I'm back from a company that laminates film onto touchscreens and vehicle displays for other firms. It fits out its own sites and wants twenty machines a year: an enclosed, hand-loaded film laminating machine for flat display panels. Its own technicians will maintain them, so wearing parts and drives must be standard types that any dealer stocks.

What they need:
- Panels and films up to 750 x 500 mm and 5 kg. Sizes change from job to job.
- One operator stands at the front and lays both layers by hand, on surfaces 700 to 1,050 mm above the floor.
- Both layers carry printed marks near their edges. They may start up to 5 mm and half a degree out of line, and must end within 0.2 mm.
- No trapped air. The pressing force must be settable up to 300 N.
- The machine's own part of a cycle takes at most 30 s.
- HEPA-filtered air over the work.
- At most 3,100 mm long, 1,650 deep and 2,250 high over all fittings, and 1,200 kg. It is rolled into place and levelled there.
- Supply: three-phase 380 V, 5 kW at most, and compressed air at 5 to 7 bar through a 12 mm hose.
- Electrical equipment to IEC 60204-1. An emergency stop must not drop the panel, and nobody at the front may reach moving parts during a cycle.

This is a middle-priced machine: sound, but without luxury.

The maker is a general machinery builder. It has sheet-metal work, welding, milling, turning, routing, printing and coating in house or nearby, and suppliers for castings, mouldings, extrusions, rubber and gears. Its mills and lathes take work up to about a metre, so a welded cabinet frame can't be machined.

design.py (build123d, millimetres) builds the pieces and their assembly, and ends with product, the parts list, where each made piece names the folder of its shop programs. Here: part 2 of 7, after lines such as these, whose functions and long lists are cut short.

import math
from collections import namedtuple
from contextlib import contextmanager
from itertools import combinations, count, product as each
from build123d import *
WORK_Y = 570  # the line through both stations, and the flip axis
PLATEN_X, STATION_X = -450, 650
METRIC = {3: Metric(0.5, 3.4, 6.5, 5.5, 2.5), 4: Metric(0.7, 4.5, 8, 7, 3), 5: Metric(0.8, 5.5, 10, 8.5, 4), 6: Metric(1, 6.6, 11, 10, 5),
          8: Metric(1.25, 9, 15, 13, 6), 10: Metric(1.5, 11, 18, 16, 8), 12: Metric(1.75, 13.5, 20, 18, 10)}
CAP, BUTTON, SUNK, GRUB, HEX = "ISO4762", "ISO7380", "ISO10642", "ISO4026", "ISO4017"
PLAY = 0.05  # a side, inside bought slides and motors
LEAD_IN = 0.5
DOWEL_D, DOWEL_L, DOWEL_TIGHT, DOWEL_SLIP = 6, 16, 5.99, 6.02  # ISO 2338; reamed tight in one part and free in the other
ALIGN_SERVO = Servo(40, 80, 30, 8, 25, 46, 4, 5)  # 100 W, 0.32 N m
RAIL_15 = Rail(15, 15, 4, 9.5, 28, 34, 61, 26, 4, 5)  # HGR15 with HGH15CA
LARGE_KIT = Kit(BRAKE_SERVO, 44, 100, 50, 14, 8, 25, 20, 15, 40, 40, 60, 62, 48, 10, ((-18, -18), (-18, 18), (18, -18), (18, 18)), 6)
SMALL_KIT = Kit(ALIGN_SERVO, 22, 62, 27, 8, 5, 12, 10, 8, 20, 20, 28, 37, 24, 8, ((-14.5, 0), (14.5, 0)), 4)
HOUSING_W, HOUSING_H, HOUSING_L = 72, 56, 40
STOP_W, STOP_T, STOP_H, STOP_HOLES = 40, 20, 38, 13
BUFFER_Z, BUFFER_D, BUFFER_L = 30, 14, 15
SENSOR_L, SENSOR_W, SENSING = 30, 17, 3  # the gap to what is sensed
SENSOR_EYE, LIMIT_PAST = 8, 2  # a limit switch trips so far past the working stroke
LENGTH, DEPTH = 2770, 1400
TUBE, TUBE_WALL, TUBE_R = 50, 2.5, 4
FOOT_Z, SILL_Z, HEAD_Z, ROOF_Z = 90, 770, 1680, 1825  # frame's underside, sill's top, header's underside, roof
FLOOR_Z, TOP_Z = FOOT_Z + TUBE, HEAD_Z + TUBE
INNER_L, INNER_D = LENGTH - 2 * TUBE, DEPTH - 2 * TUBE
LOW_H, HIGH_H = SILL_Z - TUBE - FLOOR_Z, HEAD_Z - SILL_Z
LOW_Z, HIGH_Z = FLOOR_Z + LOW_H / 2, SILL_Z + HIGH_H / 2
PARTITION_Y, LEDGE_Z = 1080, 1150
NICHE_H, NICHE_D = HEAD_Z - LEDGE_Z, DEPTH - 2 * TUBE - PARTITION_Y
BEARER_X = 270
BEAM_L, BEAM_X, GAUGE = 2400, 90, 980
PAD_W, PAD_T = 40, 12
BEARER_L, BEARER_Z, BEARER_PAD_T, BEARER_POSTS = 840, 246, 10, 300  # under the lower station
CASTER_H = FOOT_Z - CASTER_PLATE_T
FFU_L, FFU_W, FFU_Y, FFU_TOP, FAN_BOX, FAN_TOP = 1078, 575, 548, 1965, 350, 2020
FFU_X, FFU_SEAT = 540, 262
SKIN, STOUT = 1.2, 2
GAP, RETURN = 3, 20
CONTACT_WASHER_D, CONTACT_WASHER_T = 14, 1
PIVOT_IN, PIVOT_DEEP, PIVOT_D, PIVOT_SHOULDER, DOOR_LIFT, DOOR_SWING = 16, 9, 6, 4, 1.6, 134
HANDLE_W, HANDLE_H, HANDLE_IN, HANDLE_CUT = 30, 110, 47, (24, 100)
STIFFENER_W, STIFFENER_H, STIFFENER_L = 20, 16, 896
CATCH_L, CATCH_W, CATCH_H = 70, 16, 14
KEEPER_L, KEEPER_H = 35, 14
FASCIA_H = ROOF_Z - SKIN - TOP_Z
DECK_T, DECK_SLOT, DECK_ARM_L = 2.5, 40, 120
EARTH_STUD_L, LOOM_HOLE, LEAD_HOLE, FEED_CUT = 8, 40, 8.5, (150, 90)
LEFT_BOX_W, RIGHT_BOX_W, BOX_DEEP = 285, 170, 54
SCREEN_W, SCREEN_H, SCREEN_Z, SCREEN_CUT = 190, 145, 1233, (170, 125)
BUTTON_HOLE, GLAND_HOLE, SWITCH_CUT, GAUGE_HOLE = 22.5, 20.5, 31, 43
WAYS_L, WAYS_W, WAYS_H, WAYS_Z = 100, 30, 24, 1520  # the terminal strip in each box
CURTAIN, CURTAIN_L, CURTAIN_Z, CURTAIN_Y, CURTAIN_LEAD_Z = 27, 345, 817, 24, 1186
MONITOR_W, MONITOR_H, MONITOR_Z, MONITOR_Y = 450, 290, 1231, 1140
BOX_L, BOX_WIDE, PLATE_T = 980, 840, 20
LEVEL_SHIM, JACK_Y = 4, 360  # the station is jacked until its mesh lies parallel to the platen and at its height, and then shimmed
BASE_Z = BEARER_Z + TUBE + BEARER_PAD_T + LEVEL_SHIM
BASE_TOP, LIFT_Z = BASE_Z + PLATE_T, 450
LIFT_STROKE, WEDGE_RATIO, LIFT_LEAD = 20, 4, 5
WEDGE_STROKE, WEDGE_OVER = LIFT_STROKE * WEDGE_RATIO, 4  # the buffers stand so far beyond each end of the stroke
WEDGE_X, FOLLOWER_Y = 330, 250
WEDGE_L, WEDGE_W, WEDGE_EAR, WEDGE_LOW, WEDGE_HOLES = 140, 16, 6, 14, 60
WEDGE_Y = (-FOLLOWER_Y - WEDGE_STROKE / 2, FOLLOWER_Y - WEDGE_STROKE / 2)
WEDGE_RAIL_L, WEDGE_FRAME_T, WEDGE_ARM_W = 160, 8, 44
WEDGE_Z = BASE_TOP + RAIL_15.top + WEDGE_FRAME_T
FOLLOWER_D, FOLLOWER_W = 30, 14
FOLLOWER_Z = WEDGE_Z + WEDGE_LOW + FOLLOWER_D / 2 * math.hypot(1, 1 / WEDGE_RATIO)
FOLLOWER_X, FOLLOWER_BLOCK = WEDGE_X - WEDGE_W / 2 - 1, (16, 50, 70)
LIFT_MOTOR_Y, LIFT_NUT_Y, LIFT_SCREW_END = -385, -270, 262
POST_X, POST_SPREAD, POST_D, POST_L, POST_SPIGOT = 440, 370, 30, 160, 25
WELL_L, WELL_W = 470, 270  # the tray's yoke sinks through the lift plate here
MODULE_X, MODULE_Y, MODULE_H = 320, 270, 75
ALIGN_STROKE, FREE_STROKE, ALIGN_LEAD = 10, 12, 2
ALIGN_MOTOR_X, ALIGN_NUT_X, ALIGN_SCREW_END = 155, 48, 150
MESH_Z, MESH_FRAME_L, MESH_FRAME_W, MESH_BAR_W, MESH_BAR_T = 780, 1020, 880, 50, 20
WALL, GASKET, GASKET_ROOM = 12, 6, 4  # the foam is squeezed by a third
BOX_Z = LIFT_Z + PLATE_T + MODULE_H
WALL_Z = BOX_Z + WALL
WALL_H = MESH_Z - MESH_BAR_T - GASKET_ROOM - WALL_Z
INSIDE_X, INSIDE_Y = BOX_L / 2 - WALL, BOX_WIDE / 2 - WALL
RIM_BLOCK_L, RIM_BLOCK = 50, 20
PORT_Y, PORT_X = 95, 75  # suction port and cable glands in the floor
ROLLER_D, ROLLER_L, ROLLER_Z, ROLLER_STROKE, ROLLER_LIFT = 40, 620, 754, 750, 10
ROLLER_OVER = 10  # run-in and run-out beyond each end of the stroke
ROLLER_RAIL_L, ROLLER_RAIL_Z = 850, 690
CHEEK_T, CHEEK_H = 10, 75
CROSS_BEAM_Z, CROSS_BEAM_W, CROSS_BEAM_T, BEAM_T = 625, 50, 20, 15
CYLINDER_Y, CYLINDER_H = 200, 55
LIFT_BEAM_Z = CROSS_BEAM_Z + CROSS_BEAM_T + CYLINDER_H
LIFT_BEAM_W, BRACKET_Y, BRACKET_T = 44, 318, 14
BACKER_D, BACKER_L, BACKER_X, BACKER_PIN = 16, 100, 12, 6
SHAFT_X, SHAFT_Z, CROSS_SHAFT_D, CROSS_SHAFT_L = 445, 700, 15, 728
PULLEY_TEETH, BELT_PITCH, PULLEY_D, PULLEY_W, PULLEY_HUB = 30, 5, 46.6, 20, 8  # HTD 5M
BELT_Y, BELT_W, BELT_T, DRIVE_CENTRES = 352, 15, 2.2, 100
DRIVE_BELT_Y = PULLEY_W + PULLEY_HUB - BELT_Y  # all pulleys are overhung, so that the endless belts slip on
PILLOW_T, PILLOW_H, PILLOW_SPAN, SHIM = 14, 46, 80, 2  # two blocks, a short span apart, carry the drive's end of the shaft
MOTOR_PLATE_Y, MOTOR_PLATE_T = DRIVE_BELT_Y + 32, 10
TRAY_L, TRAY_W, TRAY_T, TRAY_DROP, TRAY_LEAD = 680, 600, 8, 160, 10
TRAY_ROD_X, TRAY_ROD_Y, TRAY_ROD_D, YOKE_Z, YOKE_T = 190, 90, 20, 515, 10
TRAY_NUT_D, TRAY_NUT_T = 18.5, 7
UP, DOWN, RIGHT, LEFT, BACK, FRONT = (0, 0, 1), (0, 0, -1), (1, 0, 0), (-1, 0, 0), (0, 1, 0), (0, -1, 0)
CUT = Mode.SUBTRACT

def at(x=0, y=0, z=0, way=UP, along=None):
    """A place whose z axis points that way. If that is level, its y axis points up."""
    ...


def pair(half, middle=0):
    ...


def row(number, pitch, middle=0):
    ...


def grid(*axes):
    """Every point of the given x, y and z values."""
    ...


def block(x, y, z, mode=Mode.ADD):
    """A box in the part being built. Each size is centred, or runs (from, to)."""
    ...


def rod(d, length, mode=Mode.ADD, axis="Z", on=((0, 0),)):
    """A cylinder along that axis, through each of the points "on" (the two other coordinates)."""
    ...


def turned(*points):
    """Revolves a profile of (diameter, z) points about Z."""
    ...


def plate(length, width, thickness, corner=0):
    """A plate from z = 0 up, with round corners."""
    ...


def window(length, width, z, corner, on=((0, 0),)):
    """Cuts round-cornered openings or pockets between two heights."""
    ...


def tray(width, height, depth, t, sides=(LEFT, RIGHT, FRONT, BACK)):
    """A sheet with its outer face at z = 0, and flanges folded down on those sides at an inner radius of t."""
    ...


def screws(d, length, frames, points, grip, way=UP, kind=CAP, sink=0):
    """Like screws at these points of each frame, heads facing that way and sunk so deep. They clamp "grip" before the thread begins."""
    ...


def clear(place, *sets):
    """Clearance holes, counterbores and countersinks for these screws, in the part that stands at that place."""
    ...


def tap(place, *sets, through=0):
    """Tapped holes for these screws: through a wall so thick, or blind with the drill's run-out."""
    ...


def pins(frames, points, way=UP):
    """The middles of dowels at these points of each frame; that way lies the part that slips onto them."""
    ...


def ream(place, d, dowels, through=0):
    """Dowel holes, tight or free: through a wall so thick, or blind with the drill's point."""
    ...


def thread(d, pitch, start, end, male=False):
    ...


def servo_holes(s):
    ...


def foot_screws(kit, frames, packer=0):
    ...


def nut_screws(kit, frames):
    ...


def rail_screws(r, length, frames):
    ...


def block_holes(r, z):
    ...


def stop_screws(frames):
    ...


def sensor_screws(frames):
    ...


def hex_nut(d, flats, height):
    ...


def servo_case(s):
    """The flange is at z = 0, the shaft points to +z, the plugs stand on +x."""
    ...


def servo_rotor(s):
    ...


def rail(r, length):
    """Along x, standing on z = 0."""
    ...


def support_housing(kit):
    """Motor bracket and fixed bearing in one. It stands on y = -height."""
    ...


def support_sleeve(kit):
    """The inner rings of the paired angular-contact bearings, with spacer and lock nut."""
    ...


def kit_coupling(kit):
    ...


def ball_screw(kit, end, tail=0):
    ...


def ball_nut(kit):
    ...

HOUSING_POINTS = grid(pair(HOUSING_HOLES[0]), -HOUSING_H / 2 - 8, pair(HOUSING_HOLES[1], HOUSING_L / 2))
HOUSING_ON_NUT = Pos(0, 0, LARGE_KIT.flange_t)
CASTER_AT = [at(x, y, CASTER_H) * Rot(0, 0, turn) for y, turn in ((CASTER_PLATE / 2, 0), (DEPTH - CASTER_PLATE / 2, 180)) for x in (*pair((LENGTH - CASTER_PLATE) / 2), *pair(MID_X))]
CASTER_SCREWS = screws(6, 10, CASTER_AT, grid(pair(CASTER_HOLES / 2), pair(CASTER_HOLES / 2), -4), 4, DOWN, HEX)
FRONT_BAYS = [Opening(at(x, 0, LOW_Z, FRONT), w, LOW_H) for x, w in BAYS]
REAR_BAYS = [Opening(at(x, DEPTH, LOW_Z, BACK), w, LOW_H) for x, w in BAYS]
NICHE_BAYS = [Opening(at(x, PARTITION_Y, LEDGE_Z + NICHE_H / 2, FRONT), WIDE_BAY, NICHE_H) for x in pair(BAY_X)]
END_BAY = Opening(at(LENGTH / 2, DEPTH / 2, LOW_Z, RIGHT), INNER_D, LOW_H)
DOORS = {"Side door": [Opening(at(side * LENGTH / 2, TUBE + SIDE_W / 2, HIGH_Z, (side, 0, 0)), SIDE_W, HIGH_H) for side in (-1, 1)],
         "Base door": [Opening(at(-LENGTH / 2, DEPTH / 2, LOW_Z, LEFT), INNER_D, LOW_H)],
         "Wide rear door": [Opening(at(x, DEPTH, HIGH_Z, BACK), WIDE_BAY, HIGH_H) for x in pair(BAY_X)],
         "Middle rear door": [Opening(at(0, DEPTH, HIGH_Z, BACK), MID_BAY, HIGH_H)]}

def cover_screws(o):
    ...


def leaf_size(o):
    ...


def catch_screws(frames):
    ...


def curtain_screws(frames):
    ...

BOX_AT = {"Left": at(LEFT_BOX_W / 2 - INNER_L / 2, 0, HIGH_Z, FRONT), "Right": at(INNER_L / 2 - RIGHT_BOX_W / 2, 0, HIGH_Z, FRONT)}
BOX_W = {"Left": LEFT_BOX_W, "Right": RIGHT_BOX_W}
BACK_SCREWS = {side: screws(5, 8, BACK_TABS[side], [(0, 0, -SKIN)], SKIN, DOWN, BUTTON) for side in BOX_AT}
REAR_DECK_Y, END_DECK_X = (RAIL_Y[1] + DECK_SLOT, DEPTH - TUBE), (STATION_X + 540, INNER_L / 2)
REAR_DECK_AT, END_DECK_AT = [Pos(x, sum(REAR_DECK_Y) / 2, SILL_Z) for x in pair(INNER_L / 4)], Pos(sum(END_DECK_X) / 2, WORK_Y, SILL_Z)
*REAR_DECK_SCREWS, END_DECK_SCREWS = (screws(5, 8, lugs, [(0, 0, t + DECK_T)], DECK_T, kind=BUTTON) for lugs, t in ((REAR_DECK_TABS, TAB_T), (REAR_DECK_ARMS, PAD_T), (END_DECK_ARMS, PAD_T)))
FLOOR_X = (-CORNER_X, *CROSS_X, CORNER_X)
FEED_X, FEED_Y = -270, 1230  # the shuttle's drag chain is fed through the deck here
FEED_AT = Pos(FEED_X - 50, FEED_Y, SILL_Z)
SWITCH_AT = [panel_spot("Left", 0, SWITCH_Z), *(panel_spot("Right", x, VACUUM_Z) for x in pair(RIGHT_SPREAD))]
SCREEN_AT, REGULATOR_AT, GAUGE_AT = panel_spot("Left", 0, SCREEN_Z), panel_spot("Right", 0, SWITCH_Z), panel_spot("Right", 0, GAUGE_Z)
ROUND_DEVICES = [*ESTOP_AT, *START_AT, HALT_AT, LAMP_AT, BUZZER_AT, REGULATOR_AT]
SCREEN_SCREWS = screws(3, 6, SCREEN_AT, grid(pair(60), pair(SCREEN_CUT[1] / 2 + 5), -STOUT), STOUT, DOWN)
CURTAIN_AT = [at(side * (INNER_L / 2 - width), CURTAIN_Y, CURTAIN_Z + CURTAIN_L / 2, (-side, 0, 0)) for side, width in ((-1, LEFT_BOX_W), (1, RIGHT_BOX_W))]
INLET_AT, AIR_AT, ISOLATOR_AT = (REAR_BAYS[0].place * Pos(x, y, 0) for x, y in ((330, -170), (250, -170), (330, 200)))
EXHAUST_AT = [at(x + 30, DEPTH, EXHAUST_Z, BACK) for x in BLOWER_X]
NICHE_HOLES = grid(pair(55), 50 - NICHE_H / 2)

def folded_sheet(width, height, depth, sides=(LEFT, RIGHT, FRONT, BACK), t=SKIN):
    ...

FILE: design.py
def make_fascia_corner():
    with BuildPart() as filler:
        plate(RETURN - 2 * SKIN, FASCIA_H - SKIN, SKIN)
    return filler.part


def make_roof():
    with BuildPart() as roof:
        plate(LENGTH, DEPTH, SKIN, 2)
        window(2 * FFU_X + FFU_L + 4, FFU_W + 4, (0, SKIN), 2, [(0, FFU_Y - DEPTH / 2)])
    return roof.part


def make_side_panel():
    return folded_sheet(NICHE_D, HIGH_H, RETURN)


def make_niche_wall():
    with BuildPart() as wall:
        tray(NICHE_D, NICHE_H, RETURN, SKIN, (LEFT, RIGHT))
        rod(LOOM_HOLE, (-SKIN, 0), CUT, on=NICHE_HOLES)
    return wall.part


def floor_pan(length):
    with BuildPart() as pan:
        tray(length - TUBE, INNER_D, RETURN, SKIN)
    return pan.part


def make_left_floor_pan():
    return floor_pan(FLOOR_X[1] - FLOOR_X[0])


def make_middle_floor_pan():
    return floor_pan(FLOOR_X[3] - FLOOR_X[2])


def make_station_floor_pan():
    return floor_pan(FLOOR_X[4] - FLOOR_X[3])


def make_right_floor_pan():
    return floor_pan(FLOOR_X[5] - FLOOR_X[4])


def control_box(side):
    place = BOX_AT[side]
    on = lambda devices: [tuple((place.inverse() * p).position)[:2] for p in devices]
    with BuildPart() as box:
        tray(BOX_W[side], HIGH_H, BOX_DEEP, STOUT)
        rod(BUTTON_HOLE, (-STOUT, 0), CUT, on=on(ROUND_DEVICES))
        rod(GAUGE_HOLE, (-STOUT, 0), CUT, on=on([GAUGE_AT]))
        window(SWITCH_CUT, SWITCH_CUT, (-STOUT, 0), 0.5, on(SWITCH_AT))
        window(*SCREEN_CUT, (-STOUT, 0), 1, on([SCREEN_AT]))
        clear(place, SCREEN_SCREWS, curtain_screws(CURTAIN_AT))
        rod(LEAD_HOLE, (0, BOX_W[side] * (1 if side == "Left" else -1)), CUT, "X", [(CURTAIN_LEAD_Z - HIGH_Z, -CURTAIN_Y)])
    return box.part


def make_left_control_box():
    return control_box("Left")


def make_right_control_box():
    return control_box("Right")


BACK_AT = {side: BOX_AT[side] * Pos(0, 0, -BOX_DEEP - SKIN) for side in BOX_AT}
BACK_HOLE_Z = HEAD_Z - 70
WAYS_AT = {side: BOX_AT[side] * Pos(0, WAYS_Z - HIGH_Z, -BOX_DEEP) for side in BOX_AT}
WAYS_SCREWS = {side: screws(4, 8, WAYS_AT[side], grid(pair(WAYS_L / 2 - 8), 0, -SKIN), SKIN, DOWN, BUTTON) for side in BOX_AT}


def box_back(side):
    with BuildPart() as back:
        plate(BOX_W[side] - 2, HIGH_H - 2, SKIN, 2)
        rod(LOOM_HOLE, (0, SKIN), CUT, on=[(0, BACK_HOLE_Z - HIGH_Z)])
        clear(BACK_AT[side], BACK_SCREWS[side], WAYS_SCREWS[side])
    return back.part


def make_left_box_back():
    return box_back("Left")


def make_right_box_back():
    return box_back("Right")


def rear_deck(place):
    x, y, _ = place.position
    with BuildPart() as deck:
        tray(INNER_L / 2 - 2, REAR_DECK_Y[1] - REAR_DECK_Y[0] - 2, RETURN, DECK_T, (FRONT,))
        if x < 0:
            window(*FEED_CUT, (-DECK_T, 0), 1, [(FEED_AT.position.X - x, FEED_Y - y)])
        clear(place, *REAR_DECK_SCREWS)
    return deck.part


def make_left_rear_deck():
    return rear_deck(REAR_DECK_AT[0])


def make_right_rear_deck():
    return rear_deck(REAR_DECK_AT[1])


def make_end_deck():
    with BuildPart() as deck:
        tray(END_DECK_X[1] - END_DECK_X[0] - 2, GAUGE - 2 * DECK_SLOT, RETURN, DECK_T, (LEFT,))
        clear(END_DECK_AT, END_DECK_SCREWS)
    return deck.part


def cover(o, inlets=False):
    with BuildPart() as sheet:
        tray(o.width - 2 * GAP, o.height - 2 * GAP, RETURN, SKIN, (LEFT, RIGHT))
        clear(o.place, cover_screws(o))
        if inlets:
            rod(BUTTON_HOLE, (-SKIN, 0), CUT, on=[tuple((o.place.inverse() * p).position)[:2] for p in (AIR_AT, ISOLATOR_AT)])
            rod(GLAND_HOLE, (-SKIN, 0), CUT, on=[tuple((o.place.inverse() * INLET_AT).position)[:2]])
            window(80, 8, (-SKIN, 0), 3.9, grid(row(4, 100, -140), row(8, 24, -80)))  # the blowers' motors breathe here
            window(80, 8, (-SKIN, 0), 3.9, grid(row(2, 100, 280), row(5, 24, 30)))  # and the switchgear's fan here
            rod(LOOM_HOLE, (-SKIN, 0), CUT, on=[tuple((o.place.inverse() * p).position)[:2] for p in EXHAUST_AT])
    return sheet.part


def make_wide_cover():
    return cover(FRONT_BAYS[0])


def make_middle_cover():
    return cover(FRONT_BAYS[1])


def make_inlet_cover():
    return cover(REAR_BAYS[0], inlets=True)


def make_end_cover():
    return cover(END_BAY)


def make_partition_cover():
    return cover(NICHE_BAYS[0])


def door(o):
    width, height = leaf_size(o)
    with BuildPart() as leaf:
        tray(width, height, RETURN, SKIN)
        window(*HANDLE_CUT, (-SKIN, 0), 1, [(HANDLE_IN - width / 2, 0)])
        rod(PIVOT_D + 0.3, height, CUT, "Y", [(width / 2 - PIVOT_IN, -PIVOT_DEEP)])
    return leaf.part


def make_side_door():
    return door(DOORS["Side door"][0])


def make_base_door():
    return door(DOORS["Base door"][0])


def make_wide_rear_door():
    return door(DOORS["Wide rear door"][0])


def make_middle_rear_door():
    return door(DOORS["Middle rear door"][0])


def make_door_keeper():
    with BuildPart() as keeper:
        plate(KEEPER_L, KEEPER_H, STOUT)
    return keeper.part


def make_door_stiffener():
    return folded_sheet(STIFFENER_W, STIFFENER_L, STIFFENER_H, (LEFT, RIGHT))


# ---------------------------------------------------------------- Cabinet: bought fittings
def snap_body(width, height, deep, sheet=SKIN):
    """The body of a snap-in fitting: it passes its cut-out, and two sprung barbs catch behind the sheet."""
    window_w = width - 0.4
    with BuildSketch() as outline:
        RectangleRounded(window_w, height - 0.4, 1)
    extrude(outline.sketch, -deep)
    with BuildSketch(Plane.XZ) as barbs:
        Polygon((-window_w / 2, -6), (window_w / 2, -6), (width / 2 + 0.4, -sheet), (-width / 2 - 0.4, -sheet), align=None)
    extrude(barbs.sketch, 6, both=True)


def bushing(hole, bore, sheet):
    with BuildPart() as ring:
        turned((bore, -5), (hole - 0.2, -5), (hole + 0.8, -sheet), (hole - 0.2, -sheet), (hole - 0.2, 0), (hole + 4, 0), (hole + 4, 1.5), (bore, 1.5))
    return ring.part


def make_loom_grommet():
    return bushing(LOOM_HOLE, 36, SKIN)


def make_lead_grommet():
    return bushing(LEAD_HOLE, 6, STOUT)


def make_deck_grommet():
    with BuildPart() as frame:
        plate(FEED_CUT[0] + 8, FEED_CUT[1] + 8, 1.5, 3)
        snap_body(*FEED_CUT, 7, DECK_T)
        window(FEED_CUT[0] - 4, FEED_CUT[1] - 4, (-7, 1.5), 3)
    return frame.part


def make_earth_stud():
    with BuildPart() as stud:
        add(hex_nut(5, 8, 6))
        rod(10, (0, 2))
        rod(5, (0, EARTH_STUD_L))
    return stud.part


def make_door_handle():
    with BuildPart() as handle:
        plate(HANDLE_W, HANDLE_H, 2, 3)
        snap_body(*HANDLE_CUT, 14)
        block(HANDLE_CUT[0] - 4, HANDLE_H - 20, (-12, 2), CUT)
    return handle.part


def make_handle_flap():
    with BuildPart() as flap:
        block(HANDLE_CUT[0] - 4, HANDLE_H - 20, (0, 3))
        chamfer(flap.edges().filter_by(Axis.Y).group_by(Axis.Z)[-1], 1)
    return flap.part


def make_door_pivot():
    with BuildPart() as pivot:
        turned((0, -9), (5, -9), (5, 0), (PIVOT_D, 0), (PIVOT_D, PIVOT_SHOULDER), (10, PIVOT_SHOULDER), (10, PIVOT_SHOULDER + 4), (0, PIVOT_SHOULDER + 4))
        with BuildSketch(Plane.XY.offset(PIVOT_SHOULDER + 4)):
            RegularPolygon(1.5, 6, major_radius=False)
        extrude(amount=-2.5, mode=CUT)
    return pivot.part


def make_door_washer():
    with BuildPart() as washer:
        turned((6.4, 0), (12, 0), (12, DOOR_LIFT), (6.4, DOOR_LIFT))
    return washer.part


def make_contact_washer():  # its teeth bite through the powder, and earth the cover
    with BuildPart() as washer:
        turned((5.3, 0), (CONTACT_WASHER_D, 0), (CONTACT_WASHER_D, CONTACT_WASHER_T / 2), (CONTACT_WASHER_D - 3, CONTACT_WASHER_T), (5.3, CONTACT_WASHER_T))
    return washer.part


def make_door_catch():
    with BuildPart() as catch:
        plate(CATCH_L, CATCH_W, CATCH_H, 1)
        clear(Location(), catch_screws(Location()))
    return catch.part


CASTER_TRAIL, CASTER_LEAD, WHEEL_D, WHEEL_W = 40, -8, 50, 25


def make_caster_body():
    wheel_z = WHEEL_D / 2 + 2 - CASTER_H
    with BuildPart() as body:
        block(73, 73, (-4, 0))
        rod(44, (-19, -4))
        for z, d in ((-19, 66), (-23, 70), (-58, 76), (-72, 82)):
            with BuildSketch(Plane.XY.offset(z)):
                with Locations((0, CASTER_LEAD)):
                    Circle(d / 2)
        loft(ruled=True)
        with BuildSketch(Plane.YZ):  # the wheel's fork
            Polygon((0, -12), (30, -12), (CASTER_TRAIL + 10, wheel_z), (CASTER_TRAIL + 5, wheel_z - 10), (0, -70), align=None)
            fillet(vertices().group_by(Axis.X)[-1], 10)
        extrude(amount=WHEEL_W / 2 + 6, both=True)
        rod(WHEEL_D + 4, WHEEL_W + 1, CUT, "X", [(CASTER_TRAIL, wheel_z)])
        rod(8, WHEEL_W + 2, axis="X", on=[(CASTER_TRAIL, wheel_z)])
        block(46, (-60, CASTER_LEAD), (-54, -24), CUT)  # the thumb wheel is turned through here
        rod(52, (-54, -24), CUT, on=[(0, CASTER_LEAD - 6)])
        rod(44, (-72, -54), CUT, on=[(0, CASTER_LEAD - 6)])
        clear(CASTER_AT[0], CASTER_SCREWS)
    return body.part


def make_caster_thumb_wheel():
    with BuildPart() as wheel:
        rod(50, (-36, -24), on=[(0, CASTER_LEAD - 6)])
        with Locations((0, CASTER_LEAD - 6, 0)), PolarLocations(27, 10):
            rod(9, (-36, -24), CUT)
    return wheel.part


def make_caster_foot():
    with BuildPart() as foot:
        rod(50, (-54, -36), on=[(0, CASTER_LEAD - 6)])
        rod(44, (-CASTER_H, -54), on=[(0, CASTER_LEAD - 6)])
    return foot.part


def make_caster_wheel():
    with BuildPart() as wheel:
        rod(WHEEL_D, WHEEL_W, axis="X", on=[(CASTER_TRAIL, WHEEL_D / 2 + 2 - CASTER_H)])
        fillet(wheel.edges().filter_by(GeomType.CIRCLE), 4)
        rod(8, WHEEL_W, CUT, "X", [(CASTER_TRAIL, WHEEL_D / 2 + 2 - CASTER_H)])
    return wheel.part


FFU_H, FAN_H, FILTER_H = FFU_TOP - TOP_Z, FAN_TOP - TOP_Z, 70


def make_filter_unit_case():
    with BuildPart() as case:
        plate(FFU_L, FFU_W, FFU_H, 2)
        block(FAN_BOX, FAN_BOX, (FFU_H, FAN_H))
        block(FFU_L - 40, FFU_W - 100, (0, FFU_H - 2), CUT)
        block(FAN_BOX - 4, FAN_BOX - 4, (FFU_H - 2, FAN_H - 2), CUT)
        window(FAN_BOX - 50, 18, (FAN_H - 2, FAN_H), 4, grid(0, row(12, 25)))  # intake grille
    return case.part


def make_filter_pack():
    with BuildPart() as pack:
        plate(FFU_L - 40, FFU_W - 100, FILTER_H)
    return pack.part


def make_filter_fan():
    with BuildPart() as fan:
        rod(320, (130, 134))
        rod(100, (130, FAN_H - 2))
        with PolarLocations(110, 7), Locations(Rot(0, 0, 50)):
            block(110, 3, (134, 220))
    return fan.part


def make_filter_unit_handle():
    with BuildPart() as handle:
        with BuildSketch(Plane.YZ.offset(30 - FFU_L / 2)) as bow:
            with Locations((0, FFU_H + 20)):
                Trapezoid(150, 40, 68)
            fillet(bow.vertices().group_by(Axis.Y)[-1], 14)
            with Locations((0, FFU_H + 13)):
                Trapezoid(108, 26, 72, mode=CUT)
        extrude(amount=10, both=True)
    return handle.part


def barrel(bezel, height, deep=42):
    """A device for the 22.5 hole of IEC 60947-5: bezel in front, M22 x 1 neck and contact block behind."""
    turned((0, -deep), (20, -deep), (20, -12), (22, -12), (22, 0), (bezel, 0), (bezel, height - 1), (bezel - 2, height), (0, height))


def barrel_device(bezel, height):
    with BuildPart() as device:
        barrel(bezel, height)
    return device.part


def lens_cap(d, z):
    with BuildPart() as cap:
        rod(d, z)
        fillet(cap.edges().sort_by(Axis.Z)[-1], min(0.12 * d, 0.8 * (z[1] - z[0])))
    return cap.part


NECK = [thread(22, 1, (0, 0, 0), (0, 0, -12), True)]


def make_panel_nut():
    with BuildPart() as nut:
        turned((22, 0), (29, 0), (29, 6), (22, 6))
    return nut.part


def make_start_button():
    return barrel_device(30, 10)


def make_start_button_cap():
    return lens_cap(23, (10, 14))


def make_stop_button():
    return barrel_device(30, 10)


def make_stop_button_cap():
    return lens_cap(22, (10, 14))


def make_power_lamp():
    return barrel_device(25, 3)


def make_power_lamp_lens():
    return lens_cap(14, (3, 7))


def make_buzzer():
    with BuildPart() as buzzer:
        barrel(30, 13)
        rod(8, (10, 13), CUT)
    return buzzer.part


def make_emergency_stop():
    with BuildPart() as stop:
        barrel(28, 18)
        with BuildSketch():
            SlotOverall(60, 52)
        extrude(amount=26)
        rod(46, (18, 26), CUT)
        block(28, 60, (18, 26), CUT)
    return stop.part


def make_emergency_stop_head():
    return lens_cap(38, (18, 32))


def make_regulator():
    with BuildPart() as regulator:
        barrel(36, 10)
        rod(8, (10, 26))
    return regulator.part


def make_regulator_knob():
    with BuildPart() as knob:
        add(lens_cap(28, (10, 36)))
        rod(8, (10, 26), CUT)
    return knob.part


def make_pressure_gauge():
    with BuildPart() as gauge:
        turned((0, -38), (GAUGE_HOLE - 0.4, -38), (GAUGE_HOLE - 0.4, -6), (GAUGE_HOLE + 0.8, -STOUT), (GAUGE_HOLE - 0.4, -STOUT), (GAUGE_HOLE - 0.4, 0), (56, 0), (54, 6), (43, 6), (43, 2), (0, 2))
    return gauge.part


def make_gauge_dial():
    with BuildPart() as dial:
        rod(43, (2, 3))
        with PolarLocations(18, 11, -45, 270, endpoint=True):
            block(4, 0.8, (2.7, 3), CUT)
        with Locations(Rot(0, 0, 45)):  # the pointer
            block((-5, 16), 1.5, (3, 4))
    return dial.part


def make_pressure_switch():
    with BuildPart() as switch:
        plate(36, 36, 7, 2)
        snap_body(SWITCH_CUT, SWITCH_CUT, 30, STOUT)
        block(22, (-6, 12), (6, 7), CUT)
        rod(5, (7, 8), on=grid(row(3, 9), -12))
    return switch.part


def make_pressure_switch_display():
    with BuildPart() as display:
        block(22, (-6, 12), (6, 7))
    return display.part


def make_touchscreen():
    with BuildPart() as screen:
        plate(SCREEN_W, SCREEN_H, 10, 3)
        chamfer(screen.edges().group_by(Axis.Z)[-1], 1.5)
        block(SCREEN_CUT[0] - 2, SCREEN_CUT[1] - 2, (-30, 0))
        block(146, (-40, 48), (8, 10), CUT)
        rod(3, (0, 7), CUT, on=grid(pair(60), pair(SCREEN_CUT[1] / 2 + 5)))
    return screen.part


def make_touchscreen_glass():
    with BuildPart() as glass:
        block(146, (-40, 48), (8, 9))
    return glass.part


def make_terminal_strip():
    with BuildPart() as ways:
        plate(WAYS_L, WAYS_W, WAYS_H, 1)
        rod(4, (WAYS_H - 6, WAYS_H), CUT, on=grid(row(12, 7), pair(8)))
        tap(WAYS_AT["Left"], WAYS_SCREWS["Left"])
    return ways.part


def make_light_curtain():  # it guards the opening up to 390 above the sill; the cycle starts only from two buttons pressed together
    with BuildPart() as bar:
        block(CURTAIN, CURTAIN_L - 16, (4, 4 + CURTAIN))
        fillet(bar.edges().filter_by(Axis.Y), 4)
        block(14, CURTAIN_L - 16, (CURTAIN + 2, CURTAIN + 4), CUT)
        with Locations(*grid(0, pair(105), 0)):  # clips
            block(18, 24, (0, 5))
        tap(CURTAIN_AT[0], curtain_screws(CURTAIN_AT))
    return bar.part


def make_curtain_window():
    """The window, with both end caps."""
    with BuildPart() as front:
        with Locations(*grid(0, pair(CURTAIN_L / 2 - 4), 0)):
            block(CURTAIN, 8, (4, 4 + CURTAIN))
        block(14, CURTAIN_L - 16, (CURTAIN + 2, CURTAIN + 4))
        for end in (-1, 1):
            rod(10, (end * CURTAIN_L / 2, end * (CURTAIN_L / 2 + 8)), axis="Y", on=[(0, 4 + CURTAIN / 2)])
    return front.part


def make_curtain_foot():
    sill = SILL_Z - CURTAIN_Z - CURTAIN_L / 2
    with BuildPart() as foot:
        rod(16, (sill, -CURTAIN_L / 2), axis="Y", on=[(0, 4 + CURTAIN / 2)])
        rod(32, (sill, sill + 6), axis="Y", on=[(0, 4 + CURTAIN / 2)])
        rod(10, (-CURTAIN_L / 2 - 8, -CURTAIN_L / 2), CUT, "Y", [(0, 4 + CURTAIN / 2)])
    return foot.part


def make_cable_gland():
    with BuildPart() as gland:
        turned((14, -12), (20, -12), (20, 0), (27, 0), (27, 5), (24, 5), (24, 20), (20, 26), (14, 26))
    return gland.part


def make_gland_nut():
    return hex_nut(20, 26, 6)


def make_air_coupling():
    with BuildPart() as coupler:
        turned((12.5, -24), (18, -24), (18, -12), (22, -12), (22, 0), (28, 0), (28, 6), (24, 6), (24, 30), (12.5, 30))
    return coupler.part


def make_main_switch():
    with BuildPart() as switch:
        barrel(48, 8)
        block(10, 46, (8, 26))
    return switch.part


def make_monitor():
    z = MONITOR_Z - LEDGE_Z
    with BuildPart() as monitor:
        with BuildSketch():
            with Locations((0, 45)):
                Ellipse(100, 70)
        extrude(amount=10)
        fillet(monitor.edges().sort_by(Axis.Z)[-1], 6)
        block(28, (35, 55), (10, z + 130))
        block(MONITOR_W, (0, 18), (z, z + MONITOR_H))
        block(MONITOR_W - 140, (18, 40), (z + 40, z + MONITOR_H - 60))
        block(MONITOR_W - 24, (0, 3), (z + 20, z + MONITOR_H - 12), CUT)
    return monitor.part


def make_monitor_screen():
    z = MONITOR_Z - LEDGE_Z
    with BuildPart() as screen:
        block(MONITOR_W - 24, (2, 3), (z + 20, z + MONITOR_H - 12))
    return screen.part


def make_mouse():
    with BuildPart() as mouse:
        for z, size in ((0, 0.95), (10, 1), (22, 0.8), (30, 0.4)):
            with BuildSketch(Plane.XY.offset(z)):
                Ellipse(35 * size, 55 * size)
        loft()
    return mouse.part


def make_socket_box():
    with BuildPart() as box:
        plate(78, 110, 34, 6)
        chamfer(box.edges().group_by(Axis.Z)[-1], 3)
    return box.part


def make_socket_plug():
    with BuildPart() as plug:
        block((-25, 35), (-30, 10), (34, 66))
        fillet(plug.edges().group_by(Axis.Z)[-1] + plug.edges().filter_by(Axis.Z), 8)
    return plug.part


# ---------------------------------------------------------------- Lower station: places and screws
STATION = Pos(STATION_X, WORK_Y, 0)
BASE_AT, LIFT_AT = STATION * Pos(0, 0, BASE_Z), STATION * Pos(0, 0, LIFT_Z)
BEARER_PAD_AT = [STATION * Pos(x, 0, BEARER_Z + TUBE) for x in pair(BEARER_X)]
LEVEL_SHIM_AT = [pad * Pos(0, y, BEARER_PAD_T) for pad in BEARER_PAD_AT for y in row(3, 390)]
BASE_SCREWS = screws(8, 25, LEVEL_SHIM_AT, [(0, 0, LEVEL_SHIM + PLATE_T)], LEVEL_SHIM + PLATE_T, sink=9)
JACK_L = 35
JACK_SCREWS = screws(8, JACK_L, BEARER_PAD_AT, grid(0, pair(JACK_Y), BEARER_PAD_T + JACK_L), JACK_L - LEVEL_SHIM - PLATE_T, kind=HEX)
WEDGE_RAIL_AT = [STATION * at(x, y + WEDGE_STROKE / 2, BASE_TOP, along=BACK) for x in pair(WEDGE_X) for y in WEDGE_Y]
WEDGE_BLOCK_AT = [place * Pos(-WEDGE_STROKE / 2, 0, 0) for place in WEDGE_RAIL_AT]
WEDGE_AT = [STATION * Pos(*p) for p in grid(pair(WEDGE_X), WEDGE_Y, WEDGE_Z)]
WEDGE_FRAME_AT = STATION * Pos(0, 0, WEDGE_Z - WEDGE_FRAME_T)
WEDGE_ENDS = (WEDGE_Y[0] - WEDGE_L / 2, WEDGE_Y[1] + WEDGE_L / 2)
WEDGE_STOP_AT = [STATION * at(x, y, BASE_TOP, along=way) for x in pair(WEDGE_X)
                 for y, way in ((WEDGE_ENDS[0] - WEDGE_OVER - BUFFER_L - STOP_T / 2, BACK), (WEDGE_ENDS[1] + WEDGE_STROKE + WEDGE_OVER + BUFFER_L + STOP_T / 2, FRONT))]
WEDGE_SENSOR_AT = [STATION * Pos(WEDGE_X - (RAIL_15.block_w + SENSOR_L) / 2 - SENSING, y, BASE_TOP) for y in pair((WEDGE_STROKE + RAIL_15.block_l) / 2 + LIMIT_PAST, FOLLOWER_Y)]
LIFT_KIT_AT = STATION * at(0, LIFT_MOTOR_Y, WEDGE_Z + HOUSING_H / 2, BACK)
LIFT_NUT_AT = LIFT_KIT_AT * Pos(0, 0, LIFT_NUT_Y - LIFT_MOTOR_Y)
RISER_AT = STATION * Pos(0, LIFT_MOTOR_Y + LARGE_KIT.length / 2, BASE_TOP)
RISER_SCREWS = screws(8, 25, RISER_AT, grid(pair(76), 0, PLATE_T), PLATE_T, sink=9)
WEDGE_RAIL_SCREWS = rail_screws(RAIL_15, WEDGE_RAIL_L, WEDGE_RAIL_AT)
WEDGE_FRAME_SCREWS = screws(4, 12, WEDGE_BLOCK_AT, block_holes(RAIL_15, WEDGE_FRAME_T), WEDGE_FRAME_T, kind=SUNK)
WEDGE_SCREWS = screws(6, 12, WEDGE_AT, grid(0, pair(WEDGE_HOLES), WEDGE_EAR), WEDGE_EAR)
LIFT_HOUSING_SCREWS = screws(6, 20, LIFT_NUT_AT * HOUSING_ON_NUT, HOUSING_POINTS, WEDGE_FRAME_T, FRONT)
POST_XY = grid(pair(POST_X), pair(POST_SPREAD))
BUSHING_AT, POST_AT = ([STATION * Pos(*p, z) for p in POST_XY] for z in (BASE_TOP, LIFT_Z))
BUSHING_SCREWS = screws(6, 20, BUSHING_AT, grid(pair(21.2), pair(21.2), 10), 10)  # on the LMK30's circle of 60
POST_SCREWS = screws(10, 30, POST_AT, [(0, 0, PLATE_T + 8)], 8.5)
FOLLOWER_AT = [STATION * at(side * FOLLOWER_X, y, FOLLOWER_Z, (side, 0, 0)) for side in (-1, 1) for y in pair(FOLLOWER_Y)]
FOLLOWER_SCREWS = screws(8, 25, FOLLOWER_AT, grid(pair(14), LIFT_Z + PLATE_T - FOLLOWER_Z, -FOLLOWER_BLOCK[0] / 2), PLATE_T, BACK, sink=9)

# Each module's lower slide runs along its x, where its drive stands.
MODULE_AT = {axis: STATION * at(sx * MODULE_X, sy * MODULE_Y, LIFT_Z + PLATE_T, along=way)
             for axis, sx, sy, way in (("U", -1, 1, RIGHT), ("V", 1, 1, FRONT), ("W", -1, -1, BACK), ("idle", 1, -1, BACK))}
ALIGN_KIT_AT = {axis: MODULE_AT[axis] * at(ALIGN_MOTOR_X, 0, SMALL_KIT.height, LEFT) for axis in "UVW"}
ALIGN_NUT_AT = {axis: place * Pos(0, 0, ALIGN_MOTOR_X - ALIGN_NUT_X) for axis, place in ALIGN_KIT_AT.items()}
MODULE_SCREWS = screws(5, 16, list(MODULE_AT.values()), grid(pair(42), pair(62), 8), 8)
RING_SCREWS = screws(6, 20, list(MODULE_AT.values()), grid(pair(12), pair(12), MODULE_H + WALL), WALL)

FLOOR_AT = STATION * Pos(0, 0, BOX_Z)
SIDE_WALL_AT = [STATION * at(0, side * INSIDE_Y, WALL_Z + WALL_H / 2, (0, side, 0)) for side in (-1, 1)]
END_WALL_AT = [STATION * at(side * INSIDE_X, 0, WALL_Z + WALL_H / 2, (side, 0, 0)) for side in (-1, 1)]
FLOOR_SCREWS = screws(5, 25, FLOOR_AT, grid(row(5, 220), pair(INSIDE_Y + WALL / 2), 0) + grid(pair(INSIDE_X + WALL / 2), row(4, 240), 0), WALL, DOWN)
CORNER_SCREWS = screws(5, 25, END_WALL_AT, grid(pair(INSIDE_Y + WALL / 2), row(3, 65, -10), WALL), WALL)
WALL_PINS = pins(FLOOR_AT, grid(pair(330), pair(INSIDE_Y + WALL / 2), WALL))
RIM_AT = [wall * Pos(x, WALL_H / 2 + GASKET_ROOM - RIM_BLOCK / 2, WALL) for walls, xs in ((SIDE_WALL_AT, row(3, 400)), (END_WALL_AT, pair(250))) for wall in walls for x in xs]
RIM_SCREWS = screws(5, 30, RIM_AT, grid(pair(16), -3, RIM_BLOCK), RIM_BLOCK)
MESH_SCREWS = screws(5, 25, RIM_AT, [(0, RIM_BLOCK / 2 + MESH_BAR_T, RIM_BLOCK / 2)], MESH_BAR_T, BACK, sink=6)
MESH_BAR_AT = {piece: [STATION * Rot(0, 0, turn) * Pos(0, size / 2, MESH_Z - MESH_BAR_T) for turn in turns]
               for piece, size, turns in (("Long mesh bar", MESH_FRAME_W, (0, 180)), ("Short mesh bar", MESH_FRAME_L, (90, 270)))}
PORT_AT = FLOOR_AT * at(0, PORT_Y, 0, DOWN)
GLAND_XY = [(-PORT_X, -PORT_Y), (-PORT_X, PORT_Y), (PORT_X, PORT_Y)]
GLAND_AT = [FLOOR_AT * at(*p, 0, DOWN) for p in GLAND_XY]

PARKED = STATION * Pos(-ROLLER_STROKE / 2, 0, 0)

ROLLER_RAIL_AT = [STATION * at(0, side * INSIDE_Y, ROLLER_RAIL_Z, (0, -side, 0)) for side in (-1, 1)]
ROLLER_BLOCK_AT = [PARKED * at(0, side * INSIDE_Y, ROLLER_RAIL_Z, (0, -side, 0)) for side in (-1, 1)]
ROLLER_RAIL_SCREWS = rail_screws(RAIL_15, ROLLER_RAIL_L, ROLLER_RAIL_AT)
ROLLER_RAIL_PINS = pins(ROLLER_RAIL_AT, grid(pair(360), -(RAIL_15.width + DOWEL_D) / 2, 3 - DOWEL_L / 2))  # each rail is pushed down on two pins
ROLLER_STOP_AT = [place * Rot(0, 0, turn) * Pos(-(ROLLER_STROKE + RAIL_15.block_l + STOP_T) / 2 - ROLLER_OVER - BUFFER_L, 0, 0) for place in ROLLER_RAIL_AT for turn in (0, 180)]
ROLLER_SENSOR_AT = [place * Pos((ROLLER_STROKE + CROSS_BEAM_W) / 2 + ROLLER_OVER - LIMIT_PAST - SENSOR_EYE, CROSS_BEAM_Z + CROSS_BEAM_T / 2 - ROLLER_RAIL_Z, 0) for place in ROLLER_RAIL_AT]
CHEEK_AT = [place * Pos(0, 0, RAIL_15.top) for place in ROLLER_BLOCK_AT]
CHEEK_FOOT = CROSS_BEAM_Z + CROSS_BEAM_T - ROLLER_RAIL_Z
CHEEK_SCREWS = screws(4, 10, ROLLER_BLOCK_AT, block_holes(RAIL_15, CHEEK_T), CHEEK_T, sink=4.5)
CROSS_BEAM_AT, LIFT_BEAM_AT = PARKED * Pos(0, 0, CROSS_BEAM_Z), PARKED * Pos(0, 0, LIFT_BEAM_Z)
CROSS_BEAM_SCREWS = screws(5, 20, CHEEK_AT, grid(pair(18), CHEEK_FOOT - CROSS_BEAM_T, CHEEK_T / 2), CROSS_BEAM_T, FRONT, sink=10.5)
CYLINDER_AT = [CROSS_BEAM_AT * Pos(0, y, CROSS_BEAM_T) for y in pair(CYLINDER_Y)]
CYLINDER_SCREWS = screws(5, 16, CYLINDER_AT, grid(0, pair(24), -CROSS_BEAM_T), CROSS_BEAM_T, DOWN, sink=10.5)
LIFT_BEAM_SCREWS = screws(5, 16, CYLINDER_AT, grid(0, pair(12), CYLINDER_H + BEAM_T), BEAM_T, sink=6.5)
BRACKET_AT = [PARKED * at(0, side * (BRACKET_Y + BRACKET_T), ROLLER_Z, (0, -side, 0)) for side in (-1, 1)]
BRACKET_SCREWS = screws(5, 20, BRACKET_AT, grid(pair(14), LIFT_BEAM_Z - ROLLER_Z, BRACKET_T / 2), BEAM_T, FRONT, sink=5.5)
CRADLE_AT = LIFT_BEAM_AT * Pos(0, 0, BEAM_T)
CRADLE_SCREWS = screws(4, 16, CRADLE_AT, grid(0, pair(BACKER_L / 2 + 6), -BEAM_T), BEAM_T, DOWN, sink=4.5)
CLAMP_DEEP, CLAMP_H, JAW_T = 35, 18, 4
BELT_CLAMP_AT = [place * at(0, SHAFT_Z - PULLEY_D / 2 - BELT_T - ROLLER_RAIL_Z, CHEEK_T + CLAMP_DEEP / 2, BACK, RIGHT) for place in CHEEK_AT]  # z up from the belt's back, y to the wall
BELT_CLAMP_SCREWS = screws(4, 40, BELT_CLAMP_AT, grid(pair(12), -CLAMP_DEEP / 2, -12), CLAMP_DEEP, FRONT, sink=4.5)
JAW_SCREWS = screws(4, 12, BELT_CLAMP_AT, grid(0, pair(12), BELT_T + JAW_T), BELT_T + JAW_T)


def on_shaft(end, y):
    """A place on the idler shaft (0) or the cross shaft (1), with z toward its nearer end and x toward the wall."""
    return STATION * at((-SHAFT_X, SHAFT_X)[end], y, SHAFT_Z, BACK if y > 0 else FRONT, (LEFT, RIGHT)[end])


PULLEY_Y = (pair(BELT_Y), (DRIVE_BELT_Y, *pair(BELT_Y)))
BEHIND_PULLEY = PULLEY_W / 2 + PULLEY_HUB + PILLOW_T
PILLOW_Y = ((-PILLOW_T / 2, *pair(BELT_Y - BEHIND_PULLEY)), (DRIVE_BELT_Y + BEHIND_PULLEY + PILLOW_SPAN, DRIVE_BELT_Y + BEHIND_PULLEY, BELT_Y - BEHIND_PULLEY))
PILLOW_AT = [[on_shaft(end, y) for y in ys] for end, ys in enumerate(PILLOW_Y)]
PILLOW_SCREWS = [screws(5, 25, three, grid(BOX_L / 2 - SHAFT_X, pair(14), PILLOW_T / 2), WALL + SHIM, RIGHT) for three in PILLOW_AT]
SHIM_ON_PILLOW = at(INSIDE_X - SHAFT_X - SHIM, 0, PILLOW_T / 2, RIGHT)
ROLLER_REDUCER_AT = STATION * at(SHAFT_X, MOTOR_PLATE_Y, SHAFT_Z - DRIVE_CENTRES, FRONT)
MOTOR_PLATE_SCREWS = screws(5, 20, ROLLER_REDUCER_AT, grid(BOX_L / 2 - SHAFT_X, pair(33), MOTOR_PLATE_T / 2), WALL, RIGHT)

TRAY_AT, YOKE_AT = STATION * Pos(0, 0, MESH_Z - TRAY_T), STATION * Pos(0, 0, YOKE_Z)
TRAY_ROD_XY = grid(pair(TRAY_ROD_X), pair(TRAY_ROD_Y))
TRAY_ROD_L = MESH_Z - TRAY_T - YOKE_Z - YOKE_T
TRAY_BUSH_AT = [FLOOR_AT * Pos(*p, 0) for p in TRAY_ROD_XY]
TRAY_BUSH_FLANGE, TRAY_BUSH_L, TRAY_BUSH_D = 8, 34, 32
TRAY_BUSH_SCREWS = screws(5, 16, TRAY_BUSH_AT, grid(pair(21.5), 0, -TRAY_BUSH_FLANGE), TRAY_BUSH_FLANGE, DOWN)
TRAY_SCREWS = screws(8, 20, TRAY_AT, [(*p, TRAY_T) for p in TRAY_ROD_XY], TRAY_T, kind=SUNK)
YOKE_SCREWS = screws(8, 25, YOKE_AT, [(*p, 0) for p in TRAY_ROD_XY], YOKE_T, DOWN)
TRAY_ROD_AT = [YOKE_AT * Pos(*p, YOKE_T) for p in TRAY_ROD_XY]
TRAY_NUT_AT = FLOOR_AT * at(0, 0, 0, DOWN)
TRAY_SENSOR_AT = FLOOR_AT * at(130, 0, 0, DOWN)  # sees the yoke when the tray is up
TRAY_NUT_SCREWS = screws(4, 20, FLOOR_AT, grid(pair(14), 0, WALL), WALL)


def reducer_screws(r, place, grip):
    return screws(r.screw, {5: 20, 6: 25}[r.screw], place, [(*p, grip) for p in servo_holes(r)], grip)


def motor_on(r, place):
    return place * Pos(0, 0, -r.length) * Rot(0, 0, 90)


# ---------------------------------------------------------------- Lower station: lift
def make_bearer_pad():
    with BuildPart() as pad:
        plate(PAD_W, BEARER_L, BEARER_PAD_T)
        tap(BEARER_PAD_AT[0], BASE_SCREWS, through=BEARER_PAD_T)
    return pad.part


def make_level_shim():  # a pack of leaves, slid in when the jack screws are set; drawn as one
    with BuildPart() as shim:
        plate(PAD_W, 30, LEVEL_SHIM, 2)
        window(PAD_W, METRIC[BASE_SCREWS.d].clearance, (0, LEVEL_SHIM), 4.4, [(PAD_W / 2 - 4.5, 0)])
    return shim.part


def make_base_plate():
    with BuildPart() as base:
        plate(BOX_L, BOX_WIDE, PLATE_T, 10)
        window(WELL_L, WELL_W, (0, PLATE_T), 20)
        rod(POST_D + 4, (0, PLATE_T), CUT, on=POST_XY)
        clear(BASE_AT, BASE_SCREWS)
        tap(BASE_AT, WEDGE_RAIL_SCREWS, stop_screws(WEDGE_STOP_AT), sensor_screws(WEDGE_SENSOR_AT))
        tap(BASE_AT, BUSHING_SCREWS, RISER_SCREWS, JACK_SCREWS, through=PLATE_T)
    return base.part


def make_motor_riser():
    with BuildPart() as riser:
        plate(180, LARGE_KIT.length, PLATE_T, 4)
        clear(RISER_AT, RISER_SCREWS)
        tap(RISER_AT, foot_screws(LARGE_KIT, LIFT_KIT_AT), through=PLATE_T)
    return riser.part


def make_wedge_rail():
    return rail(RAIL_15, WEDGE_RAIL_L)


def make_wedge_frame():
    yoke_y = LIFT_NUT_Y + LARGE_KIT.flange_t
    with BuildPart() as frame:
        for x in pair(WEDGE_X):
            block(pair(WEDGE_ARM_W / 2, x), WEDGE_ENDS, (0, WEDGE_FRAME_T))
        block(2 * WEDGE_X, (yoke_y - 15, yoke_y + HOUSING_L + 15), (0, WEDGE_FRAME_T))
        fillet(frame.edges().filter_by(Axis.Z), 5)
        clear(WEDGE_FRAME_AT, WEDGE_FRAME_SCREWS, LIFT_HOUSING_SCREWS)
        tap(WEDGE_FRAME_AT, WEDGE_SCREWS, through=WEDGE_FRAME_T)
    return frame.part


def make_wedge():
    run = WEDGE_STROKE / 2 + 10
    height = lambda y: WEDGE_LOW + (WEDGE_STROKE / 2 - y) / WEDGE_RATIO
    with BuildPart() as wedge:
        with BuildSketch(Plane.YZ) as side:
            Polygon((-WEDGE_L / 2, 0), (WEDGE_L / 2, 0), (WEDGE_L / 2, WEDGE_EAR), (run, WEDGE_EAR), (run, height(run)), (-run, height(-run)), (-run, WEDGE_EAR), (-WEDGE_L / 2, WEDGE_EAR), align=None)
            fillet(side.vertices().group_by(Axis.Y)[1].sort_by(Axis.X)[1:3], 3.2)
        extrude(amount=WEDGE_W / 2, both=True)
        clear(WEDGE_AT[0], WEDGE_SCREWS)
    return wedge.part


def make_post_bushing():
    with BuildPart() as bushing:
        plate(58, 58, 10, 4)
        rod(45, (0, 64))
        rod(POST_D + PLAY, (0, 64), CUT)
        clear(BUSHING_AT[0], BUSHING_SCREWS)
    return bushing.part


def make_guide_post():  # the shafting is sold ground to g6, with a case of 60 HRC
    with BuildPart() as post:
        turned((0, -POST_L), (POST_D - 3, -POST_L), (POST_D, 1.5 - POST_L), (POST_D, 0), (POST_SPIGOT - 0.04, 0), (POST_SPIGOT - 0.04, PLATE_T - 1.5), (POST_SPIGOT - 2, PLATE_T - 0.5), (0, PLATE_T - 0.5))
        tap(POST_AT[0], POST_SCREWS)
    return post.part


def make_post_cap():
    with BuildPart() as cap:
        turned((11, 0), (60, 0), (60, 7), (58, 8), (11, 8))
    return cap.part


def make_lift_plate():
    with BuildPart() as lift:
        plate(BOX_L, BOX_WIDE, PLATE_T, 10)
        window(WELL_L, WELL_W, (0, PLATE_T), 20)
        window(380, 150, (0, PLATE_T), 20, [(0, -290)])  # the lift's coupling is reached through here
        rod(POST_SPIGOT, (0, PLATE_T), CUT, on=POST_XY)
        clear(LIFT_AT, FOLLOWER_SCREWS)
        tap(LIFT_AT, MODULE_SCREWS, foot_screws(SMALL_KIT, list(ALIGN_KIT_AT.values())))
    return lift.part


def make_follower_block():
    thick, wide, high = FOLLOWER_BLOCK
    top = LIFT_Z - FOLLOWER_Z
    with BuildPart() as hanger:
        block(wide, (top - high, top), (-thick, 0))
        chamfer(hanger.edges().filter_by(Axis.Z).group_by(Axis.Y)[0], 10)
        rod(12, (-thick, 0), CUT)
        tap(FOLLOWER_AT[0], FOLLOWER_SCREWS)
    return hanger.part


def make_follower_stud():
    with BuildPart() as stud:
        turned((0, -25), (12, -25), (12, -12), (11.98, -12), (11.98, 0), (21, 0), (21, 2), (14, 2), (14, FOLLOWER_W), (21, FOLLOWER_W), (21, FOLLOWER_W + 2), (0, FOLLOWER_W + 2))
    return stud.part


def make_follower_nut():
    return hex_nut(12, 19, 7)


def make_follower_roller():
    with BuildPart() as roller:
        rod(FOLLOWER_D, (1, FOLLOWER_W + 1))
        rod(14 + PLAY, (1, FOLLOWER_W + 1), CUT)
        for z in ((0, 2 + PLAY), (FOLLOWER_W - PLAY, FOLLOWER_W + 2)):
            rod(21.4, z, CUT)
    return roller.part


def make_lift_screw():
    return ball_screw(LARGE_KIT, LIFT_SCREW_END)


def make_lift_nut():
    return ball_nut(LARGE_KIT)


# ---------------------------------------------------------------- Lower station: alignment
def guide_ways(length, z, play=0, mode=Mode.ADD, across=False):
    """Two T-shaped crossed-roller ways."""
    for middle in pair(28):
        for half, heights in ((3 + play, (z, z + 5)), (6 + play, (z + 4 - play, z + 8 + play))):
            block(*[length, pair(half, middle)][::-1 if across else 1], heights, mode)


def make_module_base():
    with BuildPart() as base:
        plate(110, 136, 8, 3)
        guide_ways(100, 8)
        for x, y in grid(pair(40 + ALIGN_STROKE + 2.5), pair(28)):  # end stops
            block(pair(2.5, x), pair(6, y), (8, 18))
        clear(MODULE_AT["U"], MODULE_SCREWS)
    return base.part


def make_module_lower_slide():
    with BuildPart() as slide:
        block(80, 110, (9, 36))
        guide_ways(80, 8, PLAY, CUT)
        guide_ways(100, 36, across=True)
        for x, y in grid(pair(28), pair(38 + FREE_STROKE + 2.5)):
            block(pair(6, x), pair(2.5, y), (36, 46))
        rod(SMALL_KIT.nut, 80, CUT, "X", [(0, SMALL_KIT.height)])
        tap(MODULE_AT["U"], nut_screws(SMALL_KIT, ALIGN_NUT_AT["U"]))
    return slide.part


def ring_profile(play):
    return [(0, 50 - play), (60 + 2 * play, 50 - play), (60 + 2 * play, 58 + play), (50 + 2 * play, 58 + play), (50 + 2 * play, MODULE_H), (0, MODULE_H)]


def make_module_upper_slide():
    with BuildPart() as slide:
        block(76, 76, (37, 66))
        guide_ways(76, 36, PLAY, CUT, across=True)
        with BuildSketch(Plane.XZ):
            Polygon(*((d / 2, z) for d, z in ring_profile(PLAY)), align=None)
        revolve(mode=CUT)
    return slide.part


def make_module_ring():
    with BuildPart() as turntable:
        turned(*ring_profile(0))
        tap(MODULE_AT["U"], RING_SCREWS)
    return turntable.part


def make_small_support_unit():
    return support_housing(SMALL_KIT)


def make_small_support_sleeve():
    return support_sleeve(SMALL_KIT)


def make_small_coupling():
    return kit_coupling(SMALL_KIT)


def make_align_screw():
    return ball_screw(SMALL_KIT, ALIGN_SCREW_END)


def make_align_nut():
    return ball_nut(SMALL_KIT)


def make_align_servo():
    return servo_case(ALIGN_SERVO)


def make_align_servo_rotor():
    return servo_rotor(ALIGN_SERVO)


# ---------------------------------------------------------------- Lower station: suction box
def make_box_floor():
    with BuildPart() as floor:
        plate(BOX_L, BOX_WIDE, WALL)
        rod(TRAY_BUSH_D, (0, WALL), CUT, on=TRAY_ROD_XY)
        chamfer(floor.edges().filter_by(GeomType.CIRCLE).group_by(Axis.Z)[0], LEAD_IN)
        rod(TRAY_NUT_D + 0.5, (0, WALL), CUT)
        rod(28, (0, WALL), CUT, on=[(0, PORT_Y)])
        rod(12, (0, WALL), CUT, on=GLAND_XY[:1])  # M12 x 1.5 and M20 x 1.5 for the glands
        rod(20, (0, WALL), CUT, on=GLAND_XY[1:])
        clear(FLOOR_AT, FLOOR_SCREWS, RING_SCREWS, TRAY_NUT_SCREWS)
        ream(FLOOR_AT, DOWEL_TIGHT, WALL_PINS, through=WALL)
        tap(FLOOR_AT, sensor_screws(TRAY_SENSOR_AT))
        tap(FLOOR_AT, TRAY_BUSH_SCREWS, PORT_SCREWS, through=WALL)
    return floor.part


def make_lead_gland():
    with BuildPart() as gland:
        turned((6.5, -12), (12, -12), (12, 0), (17, 0), (17, 4), (15, 4), (15, 15), (12, 19), (6.5, 19))
    return gland.part


PORT_SCREWS = screws(5, 12, PORT_AT, grid(pair(26), 0, 4), 4)


def make_suction_port():
    with BuildPart() as port:
        turned((26, 0), (64, 0), (64, 4), (32, 4), (32, 30), (34, 30), (31, 38), (26, 38))
        clear(PORT_AT, PORT_SCREWS)
    return port.part
